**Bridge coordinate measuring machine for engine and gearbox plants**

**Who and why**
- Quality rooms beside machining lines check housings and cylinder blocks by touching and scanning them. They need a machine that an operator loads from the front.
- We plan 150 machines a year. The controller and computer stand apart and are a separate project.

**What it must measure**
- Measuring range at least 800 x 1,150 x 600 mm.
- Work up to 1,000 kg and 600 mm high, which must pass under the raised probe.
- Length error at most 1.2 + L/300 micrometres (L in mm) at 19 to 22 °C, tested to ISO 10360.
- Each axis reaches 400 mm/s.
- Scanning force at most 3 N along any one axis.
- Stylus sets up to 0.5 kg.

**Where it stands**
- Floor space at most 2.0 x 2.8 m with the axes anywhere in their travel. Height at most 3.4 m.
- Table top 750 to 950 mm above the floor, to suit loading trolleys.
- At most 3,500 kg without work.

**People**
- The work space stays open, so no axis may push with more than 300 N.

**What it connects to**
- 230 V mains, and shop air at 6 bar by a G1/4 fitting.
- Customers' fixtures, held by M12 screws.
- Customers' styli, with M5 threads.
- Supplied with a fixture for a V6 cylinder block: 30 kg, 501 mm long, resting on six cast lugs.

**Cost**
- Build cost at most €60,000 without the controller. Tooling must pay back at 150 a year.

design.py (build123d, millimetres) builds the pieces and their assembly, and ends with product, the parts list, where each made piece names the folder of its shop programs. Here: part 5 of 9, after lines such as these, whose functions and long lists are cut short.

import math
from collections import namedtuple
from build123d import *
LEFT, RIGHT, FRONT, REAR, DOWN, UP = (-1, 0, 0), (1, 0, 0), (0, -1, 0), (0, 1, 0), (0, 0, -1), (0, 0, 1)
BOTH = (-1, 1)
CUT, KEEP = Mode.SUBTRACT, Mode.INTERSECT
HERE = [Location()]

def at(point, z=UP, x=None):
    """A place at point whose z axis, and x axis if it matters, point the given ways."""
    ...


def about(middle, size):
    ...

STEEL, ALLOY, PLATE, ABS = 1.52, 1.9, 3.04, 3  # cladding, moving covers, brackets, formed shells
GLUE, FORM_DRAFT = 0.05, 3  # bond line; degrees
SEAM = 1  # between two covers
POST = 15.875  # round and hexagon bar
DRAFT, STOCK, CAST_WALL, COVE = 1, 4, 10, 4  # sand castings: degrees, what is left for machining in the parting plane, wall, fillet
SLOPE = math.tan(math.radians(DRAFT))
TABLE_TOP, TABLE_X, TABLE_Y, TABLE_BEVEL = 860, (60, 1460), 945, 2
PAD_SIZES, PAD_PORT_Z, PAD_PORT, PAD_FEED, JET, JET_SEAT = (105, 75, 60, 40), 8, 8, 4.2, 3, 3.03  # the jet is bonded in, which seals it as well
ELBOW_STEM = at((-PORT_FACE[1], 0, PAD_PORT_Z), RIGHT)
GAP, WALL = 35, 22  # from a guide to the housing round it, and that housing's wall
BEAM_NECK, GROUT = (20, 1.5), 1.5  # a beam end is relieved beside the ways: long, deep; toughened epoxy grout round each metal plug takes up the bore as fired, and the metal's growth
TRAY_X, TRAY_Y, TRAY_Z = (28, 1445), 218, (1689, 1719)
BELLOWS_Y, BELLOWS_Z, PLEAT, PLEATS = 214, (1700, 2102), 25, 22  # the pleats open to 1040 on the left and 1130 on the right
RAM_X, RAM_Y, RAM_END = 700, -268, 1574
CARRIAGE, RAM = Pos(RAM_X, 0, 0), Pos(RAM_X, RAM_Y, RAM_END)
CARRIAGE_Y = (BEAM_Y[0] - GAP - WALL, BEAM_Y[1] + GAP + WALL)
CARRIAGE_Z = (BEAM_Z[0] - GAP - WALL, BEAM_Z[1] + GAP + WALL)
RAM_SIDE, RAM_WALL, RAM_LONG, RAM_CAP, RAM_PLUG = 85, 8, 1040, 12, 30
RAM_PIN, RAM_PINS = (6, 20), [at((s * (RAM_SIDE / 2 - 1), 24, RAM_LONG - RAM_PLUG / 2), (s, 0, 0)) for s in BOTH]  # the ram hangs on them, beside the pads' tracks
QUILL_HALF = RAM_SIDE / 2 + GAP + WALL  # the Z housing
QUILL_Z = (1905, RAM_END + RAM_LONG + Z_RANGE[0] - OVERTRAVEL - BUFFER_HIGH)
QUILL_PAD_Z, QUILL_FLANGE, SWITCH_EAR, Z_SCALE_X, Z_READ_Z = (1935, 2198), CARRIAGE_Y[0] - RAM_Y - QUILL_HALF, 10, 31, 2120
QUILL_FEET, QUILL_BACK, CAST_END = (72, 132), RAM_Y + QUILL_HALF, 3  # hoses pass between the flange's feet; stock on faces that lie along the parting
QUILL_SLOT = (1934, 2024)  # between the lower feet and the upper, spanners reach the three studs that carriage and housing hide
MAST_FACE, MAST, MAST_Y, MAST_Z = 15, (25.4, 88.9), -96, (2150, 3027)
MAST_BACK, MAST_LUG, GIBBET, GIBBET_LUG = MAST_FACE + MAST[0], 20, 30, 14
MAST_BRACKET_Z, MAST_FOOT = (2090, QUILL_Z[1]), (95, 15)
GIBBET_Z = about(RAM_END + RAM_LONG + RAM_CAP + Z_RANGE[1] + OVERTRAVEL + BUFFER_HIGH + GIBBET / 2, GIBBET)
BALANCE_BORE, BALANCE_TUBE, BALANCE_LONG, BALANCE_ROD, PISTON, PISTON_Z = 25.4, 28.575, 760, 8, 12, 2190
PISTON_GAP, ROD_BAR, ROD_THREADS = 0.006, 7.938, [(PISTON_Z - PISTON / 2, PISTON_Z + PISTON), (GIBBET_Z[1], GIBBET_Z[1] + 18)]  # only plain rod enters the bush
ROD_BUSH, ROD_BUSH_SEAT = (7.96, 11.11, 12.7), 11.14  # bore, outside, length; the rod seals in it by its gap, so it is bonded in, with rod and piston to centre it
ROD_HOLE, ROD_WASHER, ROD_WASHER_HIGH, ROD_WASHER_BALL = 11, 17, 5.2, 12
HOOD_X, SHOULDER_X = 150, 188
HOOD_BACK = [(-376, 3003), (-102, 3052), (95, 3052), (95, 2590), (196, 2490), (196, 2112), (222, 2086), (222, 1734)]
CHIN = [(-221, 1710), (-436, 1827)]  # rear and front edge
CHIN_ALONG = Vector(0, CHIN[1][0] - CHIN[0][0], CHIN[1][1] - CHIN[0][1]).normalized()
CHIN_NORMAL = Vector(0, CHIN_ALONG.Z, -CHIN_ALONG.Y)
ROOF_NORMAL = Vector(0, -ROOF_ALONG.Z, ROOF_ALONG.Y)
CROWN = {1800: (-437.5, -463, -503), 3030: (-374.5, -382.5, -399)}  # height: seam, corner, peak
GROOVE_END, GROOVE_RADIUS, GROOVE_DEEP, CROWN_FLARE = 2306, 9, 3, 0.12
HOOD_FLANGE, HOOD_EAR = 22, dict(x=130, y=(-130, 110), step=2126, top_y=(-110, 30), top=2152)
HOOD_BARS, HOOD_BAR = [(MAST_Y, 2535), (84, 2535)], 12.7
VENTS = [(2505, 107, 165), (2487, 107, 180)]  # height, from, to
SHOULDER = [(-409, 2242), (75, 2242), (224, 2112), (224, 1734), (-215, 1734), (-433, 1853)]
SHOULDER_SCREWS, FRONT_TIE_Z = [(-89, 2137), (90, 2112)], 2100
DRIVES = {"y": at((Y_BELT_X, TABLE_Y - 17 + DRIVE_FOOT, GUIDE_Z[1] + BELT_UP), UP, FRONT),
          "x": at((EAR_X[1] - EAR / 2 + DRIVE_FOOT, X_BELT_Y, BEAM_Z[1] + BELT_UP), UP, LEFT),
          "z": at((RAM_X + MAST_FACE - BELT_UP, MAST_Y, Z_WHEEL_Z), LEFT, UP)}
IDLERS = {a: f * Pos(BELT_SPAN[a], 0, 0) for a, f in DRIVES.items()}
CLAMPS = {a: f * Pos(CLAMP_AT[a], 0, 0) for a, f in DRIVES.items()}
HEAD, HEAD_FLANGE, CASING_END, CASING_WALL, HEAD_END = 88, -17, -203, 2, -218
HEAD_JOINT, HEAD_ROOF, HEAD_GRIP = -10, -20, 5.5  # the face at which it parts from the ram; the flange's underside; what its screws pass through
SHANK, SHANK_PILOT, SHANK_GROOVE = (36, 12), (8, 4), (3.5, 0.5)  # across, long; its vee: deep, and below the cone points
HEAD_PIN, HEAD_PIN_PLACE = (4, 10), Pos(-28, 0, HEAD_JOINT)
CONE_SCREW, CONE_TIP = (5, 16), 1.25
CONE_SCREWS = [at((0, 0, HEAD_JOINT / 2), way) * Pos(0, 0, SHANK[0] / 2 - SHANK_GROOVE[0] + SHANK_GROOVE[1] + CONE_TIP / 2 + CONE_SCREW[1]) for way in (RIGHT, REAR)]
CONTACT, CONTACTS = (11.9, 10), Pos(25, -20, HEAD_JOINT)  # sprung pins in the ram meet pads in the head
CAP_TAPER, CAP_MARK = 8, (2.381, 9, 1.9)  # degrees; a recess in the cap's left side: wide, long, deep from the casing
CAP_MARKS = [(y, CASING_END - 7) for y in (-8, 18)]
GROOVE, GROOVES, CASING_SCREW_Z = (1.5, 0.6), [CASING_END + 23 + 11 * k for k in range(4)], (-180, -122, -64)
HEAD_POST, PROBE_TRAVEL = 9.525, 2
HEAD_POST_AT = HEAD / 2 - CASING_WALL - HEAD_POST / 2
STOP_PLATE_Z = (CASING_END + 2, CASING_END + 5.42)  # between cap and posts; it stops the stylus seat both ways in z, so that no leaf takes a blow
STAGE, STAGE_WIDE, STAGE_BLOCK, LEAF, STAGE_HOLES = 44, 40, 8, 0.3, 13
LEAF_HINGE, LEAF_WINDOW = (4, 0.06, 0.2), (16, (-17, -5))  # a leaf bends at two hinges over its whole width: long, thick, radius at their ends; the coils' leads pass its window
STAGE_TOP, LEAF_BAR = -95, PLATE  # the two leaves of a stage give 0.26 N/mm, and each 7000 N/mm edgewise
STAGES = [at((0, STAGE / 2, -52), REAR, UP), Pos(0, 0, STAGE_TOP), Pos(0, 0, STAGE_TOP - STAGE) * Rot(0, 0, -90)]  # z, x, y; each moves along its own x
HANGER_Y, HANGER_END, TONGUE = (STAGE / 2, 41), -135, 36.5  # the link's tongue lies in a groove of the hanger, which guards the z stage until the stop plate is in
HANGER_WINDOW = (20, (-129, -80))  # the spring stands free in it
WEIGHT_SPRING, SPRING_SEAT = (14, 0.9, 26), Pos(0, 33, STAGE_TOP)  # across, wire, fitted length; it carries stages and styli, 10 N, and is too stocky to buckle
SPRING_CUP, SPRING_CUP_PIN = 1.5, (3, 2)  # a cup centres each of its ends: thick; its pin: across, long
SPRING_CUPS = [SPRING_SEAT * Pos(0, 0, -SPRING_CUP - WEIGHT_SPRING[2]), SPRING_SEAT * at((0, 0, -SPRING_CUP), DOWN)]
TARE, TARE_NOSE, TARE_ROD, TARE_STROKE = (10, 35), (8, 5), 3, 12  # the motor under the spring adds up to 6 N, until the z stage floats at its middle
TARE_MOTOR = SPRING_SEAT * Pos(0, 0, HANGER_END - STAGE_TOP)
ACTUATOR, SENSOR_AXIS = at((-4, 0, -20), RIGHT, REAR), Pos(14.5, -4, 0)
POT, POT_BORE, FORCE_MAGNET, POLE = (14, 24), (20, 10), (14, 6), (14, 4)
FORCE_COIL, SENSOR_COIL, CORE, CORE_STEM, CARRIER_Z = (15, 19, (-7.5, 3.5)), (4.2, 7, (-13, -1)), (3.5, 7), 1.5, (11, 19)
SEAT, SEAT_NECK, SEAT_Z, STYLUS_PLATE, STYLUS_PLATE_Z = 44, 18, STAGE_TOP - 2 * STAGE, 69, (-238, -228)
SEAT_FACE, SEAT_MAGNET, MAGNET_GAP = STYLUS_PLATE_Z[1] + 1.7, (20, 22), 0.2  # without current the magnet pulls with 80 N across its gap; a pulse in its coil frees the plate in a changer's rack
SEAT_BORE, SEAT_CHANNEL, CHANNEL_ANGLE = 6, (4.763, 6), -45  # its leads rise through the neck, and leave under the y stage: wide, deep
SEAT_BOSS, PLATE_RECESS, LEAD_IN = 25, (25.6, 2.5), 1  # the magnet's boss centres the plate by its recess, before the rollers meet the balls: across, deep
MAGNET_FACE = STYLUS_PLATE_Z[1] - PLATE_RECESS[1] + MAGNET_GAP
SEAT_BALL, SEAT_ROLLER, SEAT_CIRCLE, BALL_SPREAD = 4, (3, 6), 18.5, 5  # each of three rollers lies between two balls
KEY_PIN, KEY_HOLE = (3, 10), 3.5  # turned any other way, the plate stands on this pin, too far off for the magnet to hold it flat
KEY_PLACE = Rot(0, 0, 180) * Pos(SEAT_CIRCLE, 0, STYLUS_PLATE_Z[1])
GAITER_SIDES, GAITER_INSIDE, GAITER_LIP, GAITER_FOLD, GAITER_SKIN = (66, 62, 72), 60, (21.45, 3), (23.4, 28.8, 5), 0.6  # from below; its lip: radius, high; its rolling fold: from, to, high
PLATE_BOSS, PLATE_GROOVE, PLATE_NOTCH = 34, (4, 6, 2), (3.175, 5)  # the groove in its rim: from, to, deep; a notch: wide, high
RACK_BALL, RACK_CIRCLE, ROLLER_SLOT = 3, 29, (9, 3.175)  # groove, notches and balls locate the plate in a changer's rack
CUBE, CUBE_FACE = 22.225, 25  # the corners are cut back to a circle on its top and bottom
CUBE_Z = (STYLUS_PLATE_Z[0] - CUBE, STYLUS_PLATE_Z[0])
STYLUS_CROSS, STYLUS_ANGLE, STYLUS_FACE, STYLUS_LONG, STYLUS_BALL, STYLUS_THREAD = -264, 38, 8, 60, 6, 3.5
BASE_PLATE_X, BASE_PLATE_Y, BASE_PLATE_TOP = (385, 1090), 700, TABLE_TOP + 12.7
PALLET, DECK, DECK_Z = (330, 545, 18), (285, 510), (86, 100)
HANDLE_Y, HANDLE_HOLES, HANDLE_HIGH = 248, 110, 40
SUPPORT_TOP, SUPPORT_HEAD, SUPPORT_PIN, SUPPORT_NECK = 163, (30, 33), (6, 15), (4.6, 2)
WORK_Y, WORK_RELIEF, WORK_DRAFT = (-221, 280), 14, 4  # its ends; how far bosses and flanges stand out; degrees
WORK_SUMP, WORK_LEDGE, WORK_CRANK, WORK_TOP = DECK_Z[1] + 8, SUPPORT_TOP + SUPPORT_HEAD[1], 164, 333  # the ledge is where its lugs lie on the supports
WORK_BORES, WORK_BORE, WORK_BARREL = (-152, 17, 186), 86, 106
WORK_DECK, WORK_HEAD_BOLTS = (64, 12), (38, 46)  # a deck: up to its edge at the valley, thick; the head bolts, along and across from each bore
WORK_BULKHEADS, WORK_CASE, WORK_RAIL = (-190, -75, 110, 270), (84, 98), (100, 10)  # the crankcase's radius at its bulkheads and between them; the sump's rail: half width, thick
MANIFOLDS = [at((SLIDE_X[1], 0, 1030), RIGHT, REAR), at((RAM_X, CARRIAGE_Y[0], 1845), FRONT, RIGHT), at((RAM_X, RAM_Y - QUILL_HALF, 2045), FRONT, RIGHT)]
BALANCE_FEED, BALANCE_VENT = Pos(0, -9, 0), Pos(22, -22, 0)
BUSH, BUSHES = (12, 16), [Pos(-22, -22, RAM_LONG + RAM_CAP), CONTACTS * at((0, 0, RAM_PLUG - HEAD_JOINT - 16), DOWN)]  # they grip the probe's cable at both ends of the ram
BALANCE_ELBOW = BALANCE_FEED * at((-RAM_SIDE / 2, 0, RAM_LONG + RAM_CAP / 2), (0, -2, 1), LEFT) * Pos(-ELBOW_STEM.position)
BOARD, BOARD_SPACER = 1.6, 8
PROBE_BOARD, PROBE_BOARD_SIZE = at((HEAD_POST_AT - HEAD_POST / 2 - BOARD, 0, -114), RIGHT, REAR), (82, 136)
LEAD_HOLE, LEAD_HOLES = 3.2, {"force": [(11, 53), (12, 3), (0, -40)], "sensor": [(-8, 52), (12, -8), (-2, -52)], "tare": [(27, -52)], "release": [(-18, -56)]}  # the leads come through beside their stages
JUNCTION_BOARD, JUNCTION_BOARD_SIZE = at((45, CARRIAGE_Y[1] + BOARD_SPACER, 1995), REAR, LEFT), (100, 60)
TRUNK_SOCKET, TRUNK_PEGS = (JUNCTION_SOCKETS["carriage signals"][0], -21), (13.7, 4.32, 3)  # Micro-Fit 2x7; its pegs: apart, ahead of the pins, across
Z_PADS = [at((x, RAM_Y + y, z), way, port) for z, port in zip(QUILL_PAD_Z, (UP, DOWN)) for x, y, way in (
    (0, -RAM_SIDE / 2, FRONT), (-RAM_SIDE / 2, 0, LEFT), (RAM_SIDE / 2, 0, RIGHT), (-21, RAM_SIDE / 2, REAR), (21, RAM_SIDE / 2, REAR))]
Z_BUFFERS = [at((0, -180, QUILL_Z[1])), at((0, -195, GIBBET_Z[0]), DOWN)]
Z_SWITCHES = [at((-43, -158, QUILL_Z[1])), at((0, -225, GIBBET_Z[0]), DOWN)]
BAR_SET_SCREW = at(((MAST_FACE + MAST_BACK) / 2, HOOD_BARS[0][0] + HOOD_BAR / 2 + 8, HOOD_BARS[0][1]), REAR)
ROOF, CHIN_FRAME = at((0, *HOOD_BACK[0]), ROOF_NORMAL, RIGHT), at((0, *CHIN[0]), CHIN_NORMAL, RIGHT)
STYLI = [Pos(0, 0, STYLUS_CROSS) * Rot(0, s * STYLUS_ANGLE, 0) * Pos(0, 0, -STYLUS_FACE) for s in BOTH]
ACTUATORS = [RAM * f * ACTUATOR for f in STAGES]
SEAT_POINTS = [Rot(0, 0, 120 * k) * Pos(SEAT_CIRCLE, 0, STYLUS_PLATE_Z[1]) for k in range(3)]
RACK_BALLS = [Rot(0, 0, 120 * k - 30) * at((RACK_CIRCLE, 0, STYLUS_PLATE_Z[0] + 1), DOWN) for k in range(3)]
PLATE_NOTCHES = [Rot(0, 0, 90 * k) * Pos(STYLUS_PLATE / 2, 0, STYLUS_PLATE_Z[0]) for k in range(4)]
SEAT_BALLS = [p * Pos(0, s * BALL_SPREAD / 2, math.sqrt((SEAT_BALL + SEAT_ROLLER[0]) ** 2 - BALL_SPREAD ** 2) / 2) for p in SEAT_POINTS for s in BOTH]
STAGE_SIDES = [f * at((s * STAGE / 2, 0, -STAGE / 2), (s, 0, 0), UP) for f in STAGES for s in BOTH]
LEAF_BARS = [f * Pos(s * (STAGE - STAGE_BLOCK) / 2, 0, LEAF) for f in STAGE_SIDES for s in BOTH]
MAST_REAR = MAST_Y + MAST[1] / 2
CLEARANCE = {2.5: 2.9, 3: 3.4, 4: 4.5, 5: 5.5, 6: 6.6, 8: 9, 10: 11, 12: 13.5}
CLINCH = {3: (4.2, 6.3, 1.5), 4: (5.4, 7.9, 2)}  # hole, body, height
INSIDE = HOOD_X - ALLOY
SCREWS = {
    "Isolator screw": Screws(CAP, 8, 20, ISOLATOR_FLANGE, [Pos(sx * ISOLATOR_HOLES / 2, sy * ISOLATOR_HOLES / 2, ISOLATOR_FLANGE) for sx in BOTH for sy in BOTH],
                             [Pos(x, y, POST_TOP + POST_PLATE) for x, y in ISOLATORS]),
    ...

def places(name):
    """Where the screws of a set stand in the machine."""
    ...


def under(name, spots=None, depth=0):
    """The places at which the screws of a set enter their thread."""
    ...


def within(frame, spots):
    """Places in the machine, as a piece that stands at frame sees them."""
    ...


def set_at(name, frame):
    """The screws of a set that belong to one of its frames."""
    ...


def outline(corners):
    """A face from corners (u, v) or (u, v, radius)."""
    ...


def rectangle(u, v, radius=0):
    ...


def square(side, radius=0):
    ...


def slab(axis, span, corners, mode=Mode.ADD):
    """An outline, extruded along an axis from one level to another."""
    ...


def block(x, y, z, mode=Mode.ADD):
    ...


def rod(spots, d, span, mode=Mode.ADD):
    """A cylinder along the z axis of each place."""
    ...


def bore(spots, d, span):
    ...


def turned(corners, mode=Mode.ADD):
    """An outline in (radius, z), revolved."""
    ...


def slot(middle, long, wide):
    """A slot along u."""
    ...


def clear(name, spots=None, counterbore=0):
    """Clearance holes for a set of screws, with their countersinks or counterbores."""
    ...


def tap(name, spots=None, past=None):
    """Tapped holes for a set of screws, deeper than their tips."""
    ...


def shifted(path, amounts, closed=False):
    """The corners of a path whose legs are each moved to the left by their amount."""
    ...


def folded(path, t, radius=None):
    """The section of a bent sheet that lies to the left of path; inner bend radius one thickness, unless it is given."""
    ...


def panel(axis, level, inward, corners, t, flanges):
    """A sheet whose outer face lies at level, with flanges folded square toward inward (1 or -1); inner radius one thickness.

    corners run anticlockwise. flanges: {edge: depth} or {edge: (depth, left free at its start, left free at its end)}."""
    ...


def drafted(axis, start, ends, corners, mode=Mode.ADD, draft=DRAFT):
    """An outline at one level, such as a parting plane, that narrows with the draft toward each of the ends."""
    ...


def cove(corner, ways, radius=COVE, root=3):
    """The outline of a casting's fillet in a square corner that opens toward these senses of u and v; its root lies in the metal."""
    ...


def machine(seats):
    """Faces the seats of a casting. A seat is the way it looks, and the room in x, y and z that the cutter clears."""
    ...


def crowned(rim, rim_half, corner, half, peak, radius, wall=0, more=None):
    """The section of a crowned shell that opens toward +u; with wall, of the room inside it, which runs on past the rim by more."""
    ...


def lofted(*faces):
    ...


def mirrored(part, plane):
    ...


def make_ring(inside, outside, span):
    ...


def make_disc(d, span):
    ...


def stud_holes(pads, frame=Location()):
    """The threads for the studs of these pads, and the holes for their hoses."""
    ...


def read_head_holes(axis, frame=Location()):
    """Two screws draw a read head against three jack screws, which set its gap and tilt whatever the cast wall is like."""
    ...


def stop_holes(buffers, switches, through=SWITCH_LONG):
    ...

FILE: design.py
def z_housing_casting(cored=True):
    """A sleeve round the ram with a flange, and a ledge for the lower switch; parted across its middle."""
    low, shelf, ledge, top, switch = QUILL_Z[0], CARRIAGE_Z[1] - 2, QUILL_Z[1] - SWITCH_EAR, QUILL_Z[1] + STOCK, Z_SWITCHES[0].position
    (front, back), face, side = about(RAM_Y, 2 * (QUILL_HALF + STOCK)), CARRIAGE_Y[0] + STOCK, QUILL_HALF + CAST_END
    with BuildPart() as casting:
        drafted("x", 0, about(0, 2 * side), [(front, low, 6), (face, low, 4), (face, shelf, 4), (back, shelf, COVE), (back, top, 6), (front, top, 6)])
        drafted("x", 0, about(0, 2 * QUILL_FEET[1]), rectangle((QUILL_BACK - STOCK, face), (low, shelf), 4))
        drafted("x", 0, [switch.X - 12], [(back - 15, ledge - 12), (back, ledge - 12), (back, ledge, COVE - 1), (switch.Y + 8, ledge, 3), (switch.Y + 8, top, 3), (back - 15, top)])
        for s in BOTH:
            slab("z", (low + 6, shelf - 6), cove((s * side, QUILL_BACK - STOCK + (side + 2 * COVE) * SLOPE), (s, -1)))
        if cored:
            slab("z", (low, top), z_housing_bore(), CUT)
            slab("x", about(0, 2 * (QUILL_HALF + CAST_END)), rectangle(about(RAM_Y, 100), about(sum(QUILL_PAD_Z) / 2, 170), 25), CUT)
    return casting.part


def z_housing_bore():
    return rectangle(about(0, RAM_SIDE + 2 * GAP), about(RAM_Y, RAM_SIDE + 2 * GAP), 8)


def z_housing_seats():
    (low, top), front, more = QUILL_Z, RAM_Y - QUILL_HALF, 25
    across, high, back = about(0, 2 * (QUILL_FEET[1] + more)), (low - more, top + more), (QUILL_BACK, CARRIAGE_Y[0] + more)
    return [(FRONT, across, (front - more, front), high), (UP, across, (QUILL_BACK - WALL - more, back[1]), (top, top + more)), (REAR, across, (CARRIAGE_Y[0], back[1]), (low - more, CARRIAGE_Z[1] + more)),
            (REAR, about(0, 2 * QUILL_FEET[0]), back, (low - more, CARRIAGE_Z[1] + more)), (REAR, across, back, (CARRIAGE_Z[1] + 2, top - SWITCH_EAR - 1)), (REAR, (2, across[1]), back, (top - 2 * more, top + more)),
            (REAR, across, back, QUILL_SLOT),
            *[seat for s in BOTH for seat in ((FRONT, sorted((s * QUILL_HALF, s * across[1])), (QUILL_BACK - 15, QUILL_BACK), (low - more, CARRIAGE_Z[1] + more)),
                                              ((s, 0, 0), sorted((s * QUILL_HALF, s * across[1])), (front - more, QUILL_BACK), high))]]


def make_z_housing():
    with BuildPart() as piece:
        add(z_housing_casting())
        machine(z_housing_seats())
        stud_holes(Z_PADS, CARRIAGE)
        read_head_holes("z", CARRIAGE)
        clear("Z housing bolt")
        tap("Mast bracket screw")
        tap("Manifold screw", within(CARRIAGE, set_at("Manifold screw", MANIFOLDS[2])))
        stop_holes(Z_BUFFERS[:1], Z_SWITCHES[:1], SWITCH_EAR + 1)
    return piece.part


def make_mast_bracket():
    (low, top), (foot, thick), web = MAST_BRACKET_Z, MAST_FOOT, MAST_BACK + MAST_LUG
    with BuildPart() as piece:
        slab("x", (MAST_BACK, web), [(QUILL_BACK, low), (QUILL_BACK + 25, low, 10), (MAST_REAR, MAST_Z[0] - 4, 10), (MAST_REAR, top, 8), (QUILL_BACK, top)])
        block((web, foot), (QUILL_BACK, QUILL_BACK + thick), MAST_BRACKET_Z)
        clear("Mast screw")
        clear("Mast bracket screw")
    return piece.part


def make_mast():
    with BuildPart() as piece:
        block((MAST_FACE, MAST_BACK), about(MAST_Y, MAST[1]), MAST_Z)
        for low, high in ((2260, 2490), (2580, 2930)):
            slab("x", (MAST_FACE, MAST_BACK), rectangle(about(MAST_Y, 45), (low, high), 22.5), CUT)
        tap("Mast screw")
        tap("Gibbet screw")
        tap("Chain bracket screw")
        tap("Drive screw", within(CARRIAGE, set_at("Drive screw", DRIVES["z"])))
        tap("Idler block screw", within(CARRIAGE, set_at("Idler block screw", IDLERS["z"])))
        bore([at((0, *HOOD_BARS[0]), RIGHT)], HOOD_BAR + 0.1, (MAST_FACE, MAST_BACK))
        bore([BAR_SET_SCREW], 5, (-10, 5))  # M5
        bore([BAR_SET_SCREW], CLEARANCE[5], (5, MAST[1] / 2))
    return piece.part


def make_gibbet():
    """It holds the rod of the counterbalance and the upper stop."""
    with BuildPart() as piece:
        back, near = MAST_BACK + GIBBET_LUG, MAST_Y - MAST[1] / 2 - 12
        slab("z", GIBBET_Z, [(-15, RAM_Y - 15, 8), (15, RAM_Y - 15, 8), (back, near - 40, 20), (back, MAST_Y + 30, 2), (MAST_BACK, MAST_Y + 30, 2), (MAST_BACK, near, 8), (-15, near, 8)])
        bore([Pos(0, RAM_Y, 0)], ROD_HOLE, GIBBET_Z)
        clear("Gibbet screw")
        stop_holes(Z_BUFFERS[1:], Z_SWITCHES[1:], GIBBET)
    return piece.part


def make_balance_rod():
    with BuildPart() as piece:
        rod(HERE, ROD_BAR, (ROD_THREADS[0][0], ROD_THREADS[1][1]))  # M8 is cut on both ends
    return piece.part


def make_rod_seat():
    """Its cone of 120 degrees takes the spherical washer."""
    r, rise = ROD_WASHER / 2, math.tan(math.radians(30))
    with BuildPart() as piece:
        turned([(4.8, 0), (r, 0), (r, 3.5), (7.25, 3.5), (4.8, 3.5 - 2.45 * rise)])
    return piece.part


def make_rod_washer():
    apex = 3.5 - 7.25 * math.tan(math.radians(30))
    with BuildPart() as piece:
        with Locations((0, 0, apex + ROD_WASHER_BALL / math.cos(math.radians(30)))):
            Sphere(ROD_WASHER_BALL)
        rod(HERE, ROD_WASHER, (0, ROD_WASHER_HIGH), KEEP)
        bore(HERE, 8.4, (0, ROD_WASHER_HIGH))
    return piece.part


def make_piston(stock=0):
    """A slice of a ball, which seals by its gap and takes no side load."""
    with BuildPart() as piece:
        Sphere(BALANCE_BORE / 2 - PISTON_GAP + stock)
        rod(HERE, BALANCE_TUBE, about(0, PISTON), KEEP)
        bore(HERE, BALANCE_ROD, about(0, PISTON))  # M8
    return piece.part


def make_ram(drilled=True):
    with BuildPart() as piece:
        slab("z", (0, RAM_LONG), square(RAM_SIDE, 1.5))
        slab("z", (0, RAM_LONG), square(RAM_SIDE - 2 * RAM_WALL, 5), CUT)
        if drilled:
            bore(RAM_PINS, RAM_PIN[0] + 2 * GLUE, (-RAM_WALL, 1))
    return piece.part


def make_ram_plug():
    """Its collar is bonded to the ram's ground end, and its spigot is grouted into the bore."""
    with BuildPart() as piece:
        slab("z", (HEAD_JOINT, 0), square(HEAD, 4))
        slab("z", (0, RAM_PLUG), square(RAM_SIDE - 2 * (RAM_WALL + GROUT), 5))
        bore(HERE, SHANK[0], (HEAD_JOINT, HEAD_JOINT + SHANK[1] + 1))
        bore([CONTACTS], BUSH[0], (0, RAM_PLUG - HEAD_JOINT))
        bore([HEAD_PIN_PLACE], HEAD_PIN[0] + 0.03, (0, HEAD_PIN[1] / 2 + 2))
        bore(CONE_SCREWS, CONE_SCREW[0], (-CONE_SCREW[1], 1))  # M5
        bore(CONE_SCREWS, CLEARANCE[5], (1, HEAD / 2))
    return piece.part


def make_ram_cap():
    """It closes the counterbalance; its tongue meets the stops and carries the belt clamp."""
    top, half, screws = RAM_LONG + RAM_CAP, RAM_SIDE / 2, within(RAM, set_at("Clamp screw", CLAMPS["z"]))
    ear = screws[0].position
    tongue = Z_SWITCHES[0].position.Y - RAM_Y + 10
    with BuildPart() as piece:
        slab("z", (RAM_LONG, top), [(-half, -half, 2), (half, -half, 2), (half, half, 2), (14, half + 20, 10), (14, tongue, 5), (ear.X + WALL, tongue, 8), (ear.X + WALL, ear.Y + 10),
                                    (ear.X, ear.Y + 10), (ear.X, tongue, 8), (-53, tongue, 2), (-53, half + 40, 10), (-half, half + 15, 10)])
        slab("z", (RAM_LONG - RAM_PLUG, RAM_LONG), square(RAM_SIDE - 2 * (RAM_WALL + GROUT), 5))
        bore(RAM_PINS, RAM_PIN[0] + 2 * GLUE, (-RAM_PIN[1] - 1, 0))
        block((ear.X, ear.X + WALL), about(ear.Y, 20), about(sum(p.position.Z for p in screws) / 2, 34))
        bore(HERE, BALANCE_TUBE + 2 * GLUE, (RAM_LONG - RAM_PLUG, RAM_LONG))
        bore(HERE, ROD_BUSH_SEAT, (RAM_LONG, top))
        bore([BALANCE_FEED], PAD_FEED, (RAM_LONG, top - 3))
        port = [BALANCE_ELBOW * ELBOW_STEM]
        bore(port, 5, (-PAD_PORT, 0))  # M5
        bore(port, PAD_FEED, (-half, 0))
        bore(BUSHES[:1], BUSH[0], (-RAM_CAP - RAM_PLUG, 0))
        bore([BALANCE_VENT], BUSH[0], (RAM_LONG - RAM_PLUG, top))  # lets out the air that passes the piston
        tap("Ram arm screw")
        clear("Clamp screw", screws)
    return piece.part


def make_balance_tube():
    return make_ring(BALANCE_BORE, BALANCE_TUBE, (RAM_LONG - BALANCE_LONG, RAM_LONG))


# ==== Hood

def make_left_hood_side():
    notch = HOOD_BACK[-2][1]
    corners = [CHIN[1], CHIN[0], (CHIN[0][0], notch), *HOOD_BACK[-2::-1]]
    flanged = (4, 6, 7, 8)
    corners = shifted(corners, [ALLOY if k in flanged else (ALLOY + 0.5) * (3 <= k <= 8) for k in range(len(corners))], closed=True)
    with BuildPart() as piece:
        panel("x", -HOOD_X, 1, corners, ALLOY, {k: (HOOD_FLANGE, 6, 6) for k in flanged})
        for z, start, end in VENTS:
            slab("x", (-HOOD_X, -INSIDE), slot(((start + end) / 2, z), end - start, 8), CUT)
        for name in ("Hood bar screw", "Hood side screw", "Shoulder screw", "Chin screw", "Front tie screw"):
            clear(name)
        bore(under("Hood back screw", SCREWS["Hood back screw"].places), CLINCH[4][0], (-ALLOY - 0.01, 0.01))
    return piece.part


def make_right_hood_side():
    return mirrored(make_left_hood_side(), Plane.YZ)


def make_hood_back():
    with BuildPart() as piece:
        slab("x", (-HOOD_X, HOOD_X), folded(HOOD_BACK[::-1], ALLOY))
        clear("Hood back screw")
        clear("Roof tab screw")
    return piece.part


def make_hood_bar():
    with BuildPart() as piece:
        rod([at((0, 0, 0), RIGHT)], HOOD_BAR, (-INSIDE, INSIDE))
        tap("Hood bar screw", [at((s * HOOD_X, 0, 0), (s, 0, 0)) for s in BOTH])
    return piece.part


def crown_at(z):
    """Where seam, corner and peak of the hood's front lie at a height."""
    (low, first), (high, second) = CROWN.items()
    return [a + (b - a) * (z - low) / (high - low) for a, b in zip(first, second)]


def hood_body(wall=0, more=0):
    """The hood's front filled, or the room inside it, which runs on past the seam by more."""
    groove = at((0, crown_at(GROOVE_END)[2] - GROOVE_RADIUS + GROOVE_DEEP, GROOVE_END), (0, crown_at(1)[2] - crown_at(0)[2], 1), RIGHT)
    with BuildPart() as body:
        add(lofted(*[Plane((0, 0, z), REAR, UP) * crowned(seam - SEAM / 2, HOOD_X, corner, HOOD_X - CROWN_FLARE * (seam - SEAM / 2 - corner), peak, 6, wall, more)
                     for z, (seam, corner, peak) in CROWN.items()]))
        split(bisect_by=Plane(Vector(0, *HOOD_BACK[0]) - ROOF_NORMAL * wall, z_dir=ROOF_NORMAL), keep=Keep.BOTTOM)
        fillet(body.faces().sort_by(Axis.Z)[-1].edges().sort_by(Axis.Y)[:-1], 5 - wall)
        add(groove * finger(GROOVE_RADIUS + wall), mode=CUT)
    return body.part


def make_hood_front():
    with BuildPart() as piece:
        add(hood_body())
        add(hood_body(ABS, 1), mode=CUT)
        split(bisect_by=Plane((0, *CHIN[0]), z_dir=CHIN_NORMAL))
    return piece.part


def finger(radius):
    with BuildPart() as body:
        turned([(0, -radius), (radius, -radius, radius), (radius, 800), (0, 800)])
    return body.part


def make_front_tie():
    """Its tapered ends are bonded into the hood's front, and it is screwed between the sides."""
    y, high = SCREWS["Front tie screw"].places[0].position.Y, about(FRONT_TIE_Z, HOOD_BAR)
    rim, half = crown_at(high[1])[0] - SEAM / 2, HOOD_X - ABS - GLUE
    side = [(half - 13 * CROWN_FLARE, rim - 13, 1), (INSIDE, rim + (INSIDE - half) / CROWN_FLARE, 0), (INSIDE, y + 10, 2)]
    with BuildPart() as piece:
        slab("z", high, side + [(-u, v, r) for u, v, r in side[::-1]])
        tap("Front tie screw")
    return piece.part


def make_roof_tab():
    """It is bonded under the top of the hood's front; x across, y up the roof."""
    with BuildPart() as piece:
        slab("x", (-85, 85), [(-9, -9), (30, -9), (30, -ALLOY), (3, -ALLOY), (3, -ABS - GLUE), (-9, -ABS - GLUE)])
        tap("Roof tab screw", within(ROOF, SCREWS["Roof tab screw"].places))
    return piece.part


def make_chin():
    """x across, y from its front to its rear edge at 0, z into the hood."""
    seam, corner, peak = -math.dist(*CHIN), -268, -311
    half = INSIDE - 6
    with BuildPart() as piece:
        slab("y", (seam + 8, 0), folded([(-INSIDE, 62), (-INSIDE, 0), (INSIDE, 0), (INSIDE, 62)], ALLOY))
        ends = [(half, seam + 8), (half, corner), (-half, corner), (-half, seam + 8)]
        slab("z", (0, ALLOY), Face(Wire([Edge.make_line(*ends[:2]), Edge.make_three_point_arc(ends[1], (0, peak), ends[2]), Edge.make_line(*ends[2:]), Edge.make_line(ends[3], ends[0])])))
        reach = (RAM_Y - RAM_SIDE / 2 - 8 - CHIN[0][0]) / -CHIN_ALONG.Y
        slab("z", (0, ALLOY), rectangle(about(0, RAM_SIDE + 13), (reach, 10), 4), CUT)
        lean = 62 * -CHIN_ALONG.Z / CHIN_ALONG.Y  # the flanges end upright, clear of the front and of the bellows
        slab("x", (-INSIDE, INSIDE), [(seam + 8, 2 * ALLOY), (seam + 8, 62), (seam, 62), (seam, 2 * ALLOY)], CUT)
        slab("x", (-INSIDE, INSIDE), [(0, 2 * ALLOY), (0, 62), (-lean, 62)], CUT)
        bore(within(CHIN_FRAME, under("Chin screw", SCREWS["Chin screw"].places)), CLINCH[4][0], (-ALLOY - 0.01, 0.01))
    return piece.part


def shoulder_body(wall=0, more=0):
    """The right shoulder filled, or the room inside it, which runs on past the rim by more."""
    inset = wall - more * math.tan(math.radians(FORM_DRAFT))
    with BuildPart() as body:
        drafted("x", HOOD_X - more, [SHOULDER_X - wall], [(*c, 12 - inset) for c in shifted(SHOULDER[::-1], [inset] * len(SHOULDER), closed=True)], draft=FORM_DRAFT)
        fillet(body.edges().group_by(Axis.X)[-1], 7 - wall)
    return body.part


def shoulder_window():
    return rectangle(about(0, 2 * (BELLOWS_Y - PLEAT + 3)), (TRAY_Z[0], BELLOWS_Z[1] - PLEAT), 10)


def make_right_shoulder():
    with BuildPart() as piece:
        add(shoulder_body())
        add(shoulder_body(ABS), mode=CUT)
        slab("x", (HOOD_X, SHOULDER_X), shoulder_window(), CUT)
        clear("Shoulder screw")
    return piece.part


def make_left_shoulder():
    return mirrored(make_right_shoulder(), Plane.YZ)


def make_spacer():
    return make_ring(CLEARANCE[5], 14, (0, SHOULDER_X - HOOD_X - ABS))


# ==== Probe

def make_head_flange():
    sunk = HEAD_JOINT - HEAD_ROOF - HEAD_GRIP
    with BuildPart() as piece:
        slab("z", (HEAD_FLANGE, HEAD_JOINT), square(HEAD, 4))
        slab("z", (HEAD_ROOF, HEAD_FLANGE), casing_spigot())
        bore([CONTACTS], BUSH[0], (HEAD_ROOF - HEAD_JOINT, 0))
        bore(HERE, SHANK_PILOT[0], (HEAD_ROOF, HEAD_JOINT))
        bore([HEAD_PIN_PLACE], HEAD_PIN[0] - 0.02, (HEAD_ROOF - HEAD_JOINT, 0))
        tap("Head screw")
        clear("Head post screw", counterbore=sunk)
        clear("Hanger screw", counterbore=sunk)
    return piece.part


def shank_outline():
    (across, long), (deep, below), pilot = SHANK, SHANK_GROOVE, SHANK_PILOT[0] / 2 - 0.015
    r, top, vee, end = across / 2 - 0.02, HEAD_JOINT + long, HEAD_JOINT / 2 - below, HEAD_JOINT - SHANK_PILOT[1]
    root = across / 2 - deep
    return [(0, end), (pilot - 0.5, end), (pilot, end + 0.5), (pilot, HEAD_JOINT), (r, HEAD_JOINT), (r, vee - r + root), (root, vee, 0.5), (r, vee + r - root), (r, top - 1), (r - 1, top), (0, top)]


def make_head_shank():
    with BuildPart() as piece:
        turned(shank_outline())
        clear("Head screw", counterbore=SHANK[1])
    return piece.part


def make_stop_plate():
    """Its slot passes the neck of the stylus seat."""
    wide = SEAT_NECK + 2 * PROBE_TRAVEL + 2
    with BuildPart() as piece:
        slab("z", STOP_PLATE_Z, square(HEAD - 2 * CASING_WALL - 0.6, 2))
        slab("z", STOP_PLATE_Z, rectangle(about(0, wide), (-HEAD, wide / 2), wide / 2), CUT)
        clear("Head cap screw")
    return piece.part

def make_head_post():
    post = Pos(HEAD_POST_AT, HEAD_POST_AT, 0)
    with BuildPart() as piece:
        slab("z", (STOP_PLATE_Z[1], HEAD_ROOF), square(HEAD_POST, 2))
        for name in ("Head post screw", "Head cap screw"):
            tap(name, within(post, SCREWS[name].places[3:]))
        board = [(PROBE_BOARD * p).position.Z for p in SCREWS["Probe board screw"].places[:2]]
        bore([at((0, 0, z), RIGHT) for z in (*CASING_SCREW_Z, *board)], 2.5, about(0, HEAD_POST))  # M2.5
    return piece.part


def make_hanger():
    (front, back), (low, high), (window, levels) = HANGER_Y, about(STAGE_TOP + STAGE_BLOCK / 2, STAGE_BLOCK + 2 * PROBE_TRAVEL + 1), HANGER_WINDOW
    with BuildPart() as piece:
        slab("x", about(0, STAGE_WIDE), [(front, HANGER_END), (back, HANGER_END), (back, HEAD_ROOF), (front, HEAD_ROOF), (front, high), (TONGUE + 0.5, high), (TONGUE + 0.5, low), (front, low)])
        slab("y", HANGER_Y, rectangle(about(0, window), levels, 3.5), CUT)
        bore([TARE_MOTOR], TARE_NOSE[0], (0, levels[0] - HANGER_END))  # M8x1
        tap("Hanger screw")
        clear("Stage screw", stage_screws(0), counterbore=back - front - STAGE_BLOCK)
    return piece.part


def make_weight_spring():
    across, wire, long = WEIGHT_SPRING
    return make_ring(across - 2 * wire, across, (0, long))


def spring_cup_outline():
    r, inside, pin, end = WEIGHT_SPRING[0] / 2, WEIGHT_SPRING[0] / 2 - WEIGHT_SPRING[1] - 0.1, SPRING_CUP_PIN[0] / 2 - GLUE, -SPRING_CUP - SPRING_CUP_PIN[1]
    return [(0, end), (pin, end), (pin, -SPRING_CUP), (r, -SPRING_CUP), (r, 0), (inside, 0), (inside, 0.7), (inside - 0.5, 1.2), (0, 1.2)]


def make_spring_cup():
    with BuildPart() as piece:
        turned(spring_cup_outline())
    return piece.part


def make_tare_motor():
    with BuildPart() as piece:
        rod(HERE, TARE[0], (-TARE[1], 0))
        rod(HERE, TARE_NOSE[0], (0, TARE_NOSE[1]))  # M8x1
        bore(HERE, TARE_ROD + 0.05, (-TARE_STROKE, TARE_NOSE[1]))
    return piece.part


def make_tare_rod():
    top = SPRING_CUPS[0].position.Z - SPRING_CUP - HANGER_END
    with BuildPart() as piece:
        rod(HERE, TARE_ROD, (-TARE_STROKE, top))
        rod(HERE, 2 * TARE_ROD, (top - 4, top))
        bore(HERE, SPRING_CUP_PIN[0], (top - SPRING_CUP_PIN[1] - 0.5, top))
    return piece.part


def stage_screws(k):
    """The pair of screws of the k-th joint of the probe's chain, from the hanger to the stylus seat."""
    return SCREWS["Stage screw"].places[k::5]


def make_stage_block():
    with BuildPart() as piece:
        block(about(0, STAGE), about(0, STAGE_WIDE), (-STAGE_BLOCK, 0))
        bore([Pos(s * STAGE_HOLES, 0) for s in BOTH], 3, (-STAGE_BLOCK, 0))  # M3
        bore([Pos(0, s * STAGE_HOLES) for s in BOTH], CLEARANCE[3], (-STAGE_BLOCK, 0))
        clear("Actuator screw", counterbore=3)
        tap("Leaf screw", [at((s * STAGE / 2, 0, -STAGE_BLOCK / 2), (s, 0, 0), UP) * Pos(0, 0, LEAF) * p for s in BOTH for p in SCREWS["Leaf screw"].places])
    return piece.part


def make_magnet_pot():
    """It hangs from the upper block of a stage, and holds the sensor's coil as well."""
    top = -ACTUATOR.position.Z - STAGE_BLOCK
    with BuildPart() as piece:
        slab("z", (-POT[0], 0), rectangle(about(0, STAGE_WIDE), (top - POT[1], top), 1))
        bore(HERE, POT_BORE[0], (-POT_BORE[1], 0))
        bore([SENSOR_AXIS], SENSOR_COIL[1] + 2 * GLUE, (-POT[0], 0))
        tap("Actuator screw", within(ACTUATORS[0], places("Actuator screw")[:2]))
    return piece.part


def make_pole_disc():
    return make_disc(POLE[0], (-POLE[1], 0))


def make_force_coil():
    return make_ring(*FORCE_COIL)


def make_sensor_coil():
    return make_ring(*SENSOR_COIL)


def make_coil_carrier():
    """It stands on the lower block of a stage; the coil is bonded to its boss, and the core's stem into it."""
    (inside, outside, (_, face)), foot = FORCE_COIL, STAGE_BLOCK - STAGE - ACTUATOR.position.Z
    with BuildPart() as piece:
        slab("z", CARRIER_Z, [(-18, foot, 0), (18, foot, 0), (18, 0, 2), (8, 10, 2), (-8, 10, 2), (-18, 0, 2)])
        rod(HERE, outside, (face, CARRIER_Z[0]))
        bore(HERE, inside, (face, CARRIER_Z[1]))
        bore([SENSOR_AXIS], CORE_STEM + GLUE, CARRIER_Z)
        tap("Actuator screw", within(ACTUATORS[0], places("Actuator screw")[2:4]))
    return piece.part


def make_core_stem():
    return make_disc(CORE_STEM, ((sum(SENSOR_COIL[2]) - CORE[1]) / 2, CARRIER_Z[1]))


def leaf_hinges():
    """The notches that leave a leaf's two hinges, seen along its width."""
    root, (long, thick, radius) = STAGE / 2 - STAGE_BLOCK, LEAF_HINGE
    return [rectangle(about(s * (root - long / 2), long), (thick, LEAF + 1), radius) for s in BOTH]


def make_leaf():
    """Its hinges are wire-eroded, so that no force bears on them while they are cut."""
    with BuildPart() as piece:
        block(about(0, STAGE), about(0, STAGE_WIDE), (0, LEAF))
        for notch in leaf_hinges():
            slab("y", about(0, STAGE_WIDE), notch, CUT)
        leaf_holes()
    return piece.part


def leaf_holes():
    slab("z", (0, LEAF), rectangle(about(0, LEAF_WINDOW[0]), LEAF_WINDOW[1], 2), CUT)
    clear("Leaf screw", within(STAGE_SIDES[0], [f * p for f in LEAF_BARS[:2] for p in SCREWS["Leaf screw"].places]))


def make_leaf_bar():
    with BuildPart() as piece:
        block(about(0, STAGE_BLOCK), about(0, STAGE_WIDE), (0, LEAF_BAR))
        clear("Leaf screw")
    return piece.part


def make_stage_link():
    with BuildPart() as piece:
        y, top = -STAGE / 2, STAGES[0].position.Z + STAGE_HOLES + 5
        slab("x", (-18, 18), [(y - STAGE_BLOCK, STAGE_TOP), (TONGUE, STAGE_TOP), (TONGUE, STAGE_TOP + STAGE_BLOCK), (y, STAGE_TOP + STAGE_BLOCK, 5), (y, top), (y - STAGE_BLOCK, top)])
        bore([SPRING_SEAT], SPRING_CUP_PIN[0], (0, STAGE_BLOCK))
        clear("Stage screw", stage_screws(1) + stage_screws(2))
    return piece.part


def make_stylus_seat():
    """Its collar meets the head's cap at the ends of the travel in x and y, and the shoulders of its neck meet the stop plate in z."""
    boss, neck, collar = SEAT_BOSS / 2, STOP_PLATE_Z[1] + PROBE_TRAVEL, STOP_PLATE_Z[0] - PROBE_TRAVEL
    with BuildPart() as piece:
        turned([(0, SEAT_Z), (17, SEAT_Z), (17, neck), (SEAT_NECK / 2, neck), (SEAT_NECK / 2, collar), (SEAT / 2, collar), (SEAT / 2, SEAT_FACE), (boss, SEAT_FACE),
                (boss, MAGNET_FACE + LEAD_IN), (boss - LEAD_IN, MAGNET_FACE), (0, MAGNET_FACE)])
        bore(HERE, SEAT_MAGNET[0] + 2 * GLUE, (MAGNET_FACE, MAGNET_FACE + SEAT_MAGNET[1] + 0.2))  # the magnet is bonded flush
        bore(HERE, SEAT_BORE, (MAGNET_FACE, SEAT_Z))
        slab("z", (SEAT_Z - SEAT_CHANNEL[1], SEAT_Z), Rot(0, 0, CHANNEL_ANGLE) * outline(rectangle((0, SEAT / 2), about(0, SEAT_CHANNEL[0]))), CUT)
        bore([KEY_PLACE], KEY_HOLE, (0, KEY_PIN[1] / 2 + 1))
        bore(SEAT_BALLS, SEAT_BALL + 2 * GLUE, (-SEAT_BALL, SEAT_BALL / 2))
        tap("Stage screw", stage_screws(4))
    return piece.part


def casing_root():
    return square(HEAD - 2 * GROOVE[1], 4 - GROOVE[1])


def casing_spigot():
    return square(HEAD - 2 * CASING_WALL - 0.2, 2)


def make_casing():
    with BuildPart() as piece:
        slab("z", (CASING_END, HEAD_FLANGE), square(HEAD, 4))
        for z in GROOVES:
            slab("z", about(z, GROOVE[0]), square(HEAD + 2), CUT)
            slab("z", about(z, GROOVE[0]), casing_root())
        slab("z", (CASING_END, HEAD_FLANGE), square(HEAD - 2 * CASING_WALL, 2), CUT)
        clear("Casing screw")
    return piece.part


def make_head_cap():
    with BuildPart() as piece:
        drafted("z", CASING_END, [HEAD_END], square(HEAD, 4), draft=CAP_TAPER)
        for y, z in CAP_MARKS:
            slab("x", (-HEAD / 2, CAP_MARK[2] - HEAD / 2), rectangle(about(y, CAP_MARK[0]), about(z, CAP_MARK[1]), CAP_MARK[0] / 2), CUT)
        slab("z", (CASING_END, STOP_PLATE_Z[0]), casing_spigot())
        bore(HERE, SEAT + 2 * PROBE_TRAVEL, (HEAD_END, STOP_PLATE_Z[0]))  # its rim is the stop of the probe's travel
        clear("Head cap screw", counterbore=10)
    return piece.part


def gaiter_room():
    """What the gaiter encloses: it ends in a rolling fold, whose lip is stretched over the stylus seat."""
    low, (r, lip), (inner, outer, high), skin = STYLUS_PLATE_Z[1] + PROBE_TRAVEL, GAITER_LIP, GAITER_FOLD, GAITER_SKIN
    with BuildPart() as room:
        slab("z", (low + 1, HEAD_END), square(GAITER_INSIDE, 3))
        turned([(inner - skin, low + 1), (inner - skin, low + high + skin, 3.2), (outer + skin, low + high + skin, 3.2), (outer + skin, low + 1)], CUT)
        rod(HERE, 2 * inner, (low, low + lip), CUT)
        rod(HERE, 2 * r, (low, low + lip))
    return room.part


def make_gaiter():
    low, (inner, outer, high) = STYLUS_PLATE_Z[1] + PROBE_TRAVEL, GAITER_FOLD
    step = (HEAD_END - low) / len(GAITER_SIDES)
    with BuildPart() as piece:
        for k, side in enumerate(GAITER_SIDES):
            slab("z", (low + k * step, low + (k + 1) * step), square(side, 4))
        add(gaiter_room(), mode=CUT)
        turned([(inner, low), (inner, low + high, 2.6), (outer, low + high, 2.6), (outer, low)], CUT)
    return piece.part


def make_stylus_plate():
    (low, high), r, boss, (start, end, deep) = STYLUS_PLATE_Z, STYLUS_PLATE / 2, PLATE_BOSS / 2, PLATE_GROOVE
    with BuildPart() as piece:
        turned([(0, low), (boss, low), (boss, low + 1), (r - 0.5, low + 1), (r, low + 1.5), (r, low + start), (r - deep, low + start), (r - deep, low + end), (r, low + end),
                (r, high - 1), (r - 1, high), (0, high)])
        bore(HERE, PLATE_RECESS[0], (high - PLATE_RECESS[1], high))
        bore([KEY_PLACE], KEY_PIN[0] - 0.02, (-KEY_PIN[1] / 2 - 1, 0))
        bore(HERE, 5, STYLUS_PLATE_Z)  # M5
        bore(PLATE_NOTCHES, PLATE_NOTCH[0], (0, PLATE_NOTCH[1]))
        bore(RACK_BALLS, RACK_BALL + 2 * GLUE, (-2, 0))
        for point in SEAT_POINTS:
            extrude(point * outline(slot((0, 0), *ROLLER_SLOT)), SEAT_ROLLER[0] / 2, dir=DOWN, mode=CUT)
    return piece.part


def make_stylus_block():
    """A cube with a thread in each face."""
    (low, high), r, middle = CUBE_Z, CUBE_FACE / 2, (0, 0, sum(CUBE_Z) / 2)
    with BuildPart() as piece:
        slab("z", CUBE_Z, square(CUBE))
        turned([(0, low), (r, low), (r + CUBE / 2, middle[2]), (r, high), (0, high)], KEEP)
        bore([at(middle, way) for way in (UP, RIGHT, REAR)], 5, about(0, CUBE))  # M5
    return piece.part


def make_stylus_holder():
    angle, half, top = math.radians(STYLUS_ANGLE), 7.5, CUBE_Z[0]
    apex = STYLUS_CROSS - STYLUS_FACE / math.cos(angle)
    eaves = apex + half * math.tan(angle)
    with BuildPart() as piece:
        slab("y", (-3, 3), [(0, apex), (half, eaves), (3, STYLUS_CROSS), (3, top), (-3, top), (-3, STYLUS_CROSS), (-half, eaves)])
        rod(HERE, 11, (top - 2, top))
        rod(HERE, 5, (top, top + 5))  # M5
        bore(STYLI, 3, (0, STYLUS_THREAD + 0.5))  # M3
    return piece.part


def make_stylus():
    with BuildPart() as piece:
        turned([(0, STYLUS_THREAD), (1.5, STYLUS_THREAD), (1.5, 0), (2.5, 0), (2.5, -5), (1.5, -7), (1.5, -STYLUS_LONG), (0, -STYLUS_LONG)])
        with Locations((0, 0, -STYLUS_LONG)):
            Sphere(STYLUS_BALL / 2)
    return piece.part


# ==== Boards

def bare_board(size, screw):
    with BuildPart() as piece:
        slab("z", (0, BOARD), rectangle(about(0, size[0]), about(0, size[1]), 3))
        bore([Pos(p.position.X, p.position.Y) for p in SCREWS[screw].places], SCREWS[screw].d + 0.2, (0, BOARD))
    return piece.part


def make_probe_board():
    """It feeds the sensors' coils with their carrier, reads them, and drives force coils, tare motor and the magnet's release"""
    with BuildPart() as piece:
        add(bare_board(PROBE_BOARD_SIZE, "Probe board screw"))
        bore([Pos(*p) for spots in LEAD_HOLES.values() for p in spots], LEAD_HOLE, (0, BOARD))
    return piece.part


def make_junction_board():
    """It makes 5 V for the read heads and the probe, and gathers the carriage's signals into one cable"""
    with BuildPart() as piece:
        add(bare_board(JUNCTION_BOARD_SIZE, "Junction board screw"))
        bore([Pos(x, TRUNK_SOCKET[1] - TRUNK_PEGS[1]) for x in about(TRUNK_SOCKET[0], TRUNK_PEGS[0])], TRUNK_PEGS[2], (0, BOARD))
    return piece.part


# ==== Pallet, fixture and work

def make_base_plate():
    with BuildPart() as piece:
        slab("z", (TABLE_TOP, BASE_PLATE_TOP), rectangle(BASE_PLATE_X, (-BASE_PLATE_Y, BASE_PLATE_Y), 5))
        clear("Base plate screw")
    return piece.part


def make_pallet():
    with BuildPart() as piece:
        slab("z", (0, PALLET[2]), rectangle(about(0, PALLET[0]), about(0, PALLET[1]), 5))
        clear("Pallet screw", counterbore=PALLET[2])
    return piece.part


def make_deck():
    with BuildPart() as piece:
        slab("z", DECK_Z, rectangle(about(0, DECK[0]), about(0, DECK[1]), 5))
        slab("z", DECK_Z, rectangle(about(0, DECK[0] - 110), about(0, DECK[1] - 130), 20), CUT)
        clear("Deck screw", counterbore=DECK_Z[1] - DECK_Z[0])
    return piece.part


def make_deck_post():
    with BuildPart() as piece:
        rod(HERE, POST, (PALLET[2], DECK_Z[0]))
        for span in ((PALLET[2], PALLET[2] + 18), (DECK_Z[0] - 18, DECK_Z[0])):
            bore(HERE, 6, span)  # M6
    return piece.part


def make_support():
    with BuildPart() as piece:
        rod(HERE, 22, (DECK_Z[1], SUPPORT_TOP))
        pin, neck, top = SUPPORT_PIN[0] / 2, SUPPORT_TOP + SUPPORT_NECK[1], SUPPORT_TOP + SUPPORT_PIN[1]
        rod(HERE, SUPPORT_NECK[0], (SUPPORT_TOP, neck))
        turned([(0, neck), (pin, neck), (pin, top - 0.8), (pin - 0.8, top), (0, top)])  # M6
        bore(HERE, 6, (DECK_Z[1], DECK_Z[1] + 18))  # M6
    return piece.part


def make_support_head():
    with BuildPart() as piece:
        r, top = SUPPORT_HEAD[0] / 2, SUPPORT_TOP + SUPPORT_HEAD[1]
        turned([(0, SUPPORT_TOP), (r, SUPPORT_TOP), (r, top, 3), (0, top)])
        bore(HERE, SUPPORT_PIN[0], (SUPPORT_TOP, SUPPORT_TOP + SUPPORT_PIN[1] + 5))  # M6
    return piece.part


def make_handle():
    x, low, top = HANDLE_HOLES / 2, PALLET[2], PALLET[2] + HANDLE_HIGH
    with BuildPart() as piece:
        slab("y", (-10, 10), [(-x - 12, low), (-x + 12, low), (-x + 25, top - 14, 8), (x - 25, top - 14, 8), (x - 12, low), (x + 12, low), (x + 12, low + 12, 4), (x - 14, top, 14),
                              (14 - x, top, 14), (-x - 12, low + 12, 4)])
        bore([Pos(s * x, 0) for s in BOTH], 6, (low, low + 12))  # M6
    return piece.part


def cast_bosses(spots, d, span, edge):
    """A boss along the z axis of each place, drafted from its root toward its rounded end."""
    root, end = span
    tip = d / 2 - abs(end - root) * math.tan(math.radians(WORK_DRAFT))
    boss = Solid.revolve(Plane.XZ * outline([(0, root), (d / 2, root), (tip, end, edge), (0, end)]), 360, Axis.Z)
    add([p * boss for p in spots])


def work_bank():
    """A bank as cast, about its deck: three barrels in a water jacket, under a flange that follows them and the head bolts' columns."""
    (valley, thick), (along, across), first, last = WORK_DECK, WORK_HEAD_BOLTS, WORK_BORES[0], WORK_BORES[-1]
    with BuildPart() as bank:
        with BuildSketch(Plane.XY.offset(-thick)) as flange:
            add(outline(rectangle((first - 52, last + 52), (-valley, across - 4), 14)))
            with Locations(*[(y, 0) for y in WORK_BORES]):
                Circle(WORK_BARREL / 2 + 4)
                with Locations((-along, across), (along, across)):
                    Circle(13)
            fillet(flange.vertices().filter_by(lambda v: v.Y > across - 5), 9)
        extrude(amount=thick + STOCK)
        slab("z", (-80, -thick), slot(((first + last) / 2, -9), last - first + 84, 84))
        cast_bosses([Pos(y, 0) for y in WORK_BORES], WORK_BARREL, (-thick, -100), 10)
        cast_bosses([Pos(y + s * along, across) for y in WORK_BORES for s in BOTH], 21, (-thick, -66), 0)
    return bank.part


def work_crankcase():
    """It swells round each pair of cranks, has a rib at each inner bulkhead, and ends in the sump's rail."""
    (waist, belly), (half, thick), ends = WORK_CASE, WORK_RAIL, (WORK_BULKHEADS[0], WORK_BULKHEADS[-1])
    with BuildPart() as case:
        with BuildSketch(Plane.XY.offset(WORK_CRANK)):
            with BuildLine():
                for a, b in zip(WORK_BULKHEADS, WORK_BULKHEADS[1:]):
                    ThreePointArc((waist, a), (belly, (a + b) / 2), (waist, b))
                Polyline((waist, ends[1]), (0, ends[1]), (0, ends[0]), (waist, ends[0]))
            make_face()
        revolve(axis=Axis((0, 0, WORK_CRANK), REAR))
        for y in WORK_BULKHEADS[1:-1]:
            slab("y", about(y, 10), both_sides([(half - 4, WORK_SUMP), (half + 4, WORK_LEDGE + 20, 12), (30, WORK_TOP - 55, 20)]))
        split(bisect_by=Plane.XY.offset(WORK_SUMP))
        slab("z", (WORK_SUMP, WORK_SUMP + thick), rectangle((-half, half), ends, 18))
        cast_bosses([Pos(s * (half - 11), (a + b) / 2 + step) for s in BOTH for a, b in zip(WORK_BULKHEADS, WORK_BULKHEADS[1:]) for step in (-30, 30)], 20, (WORK_SUMP + thick, WORK_SUMP + 30), 6)
    return case.part


def both_sides(half):
    return half + [(-x, *rest) for x, *rest in half[::-1]]
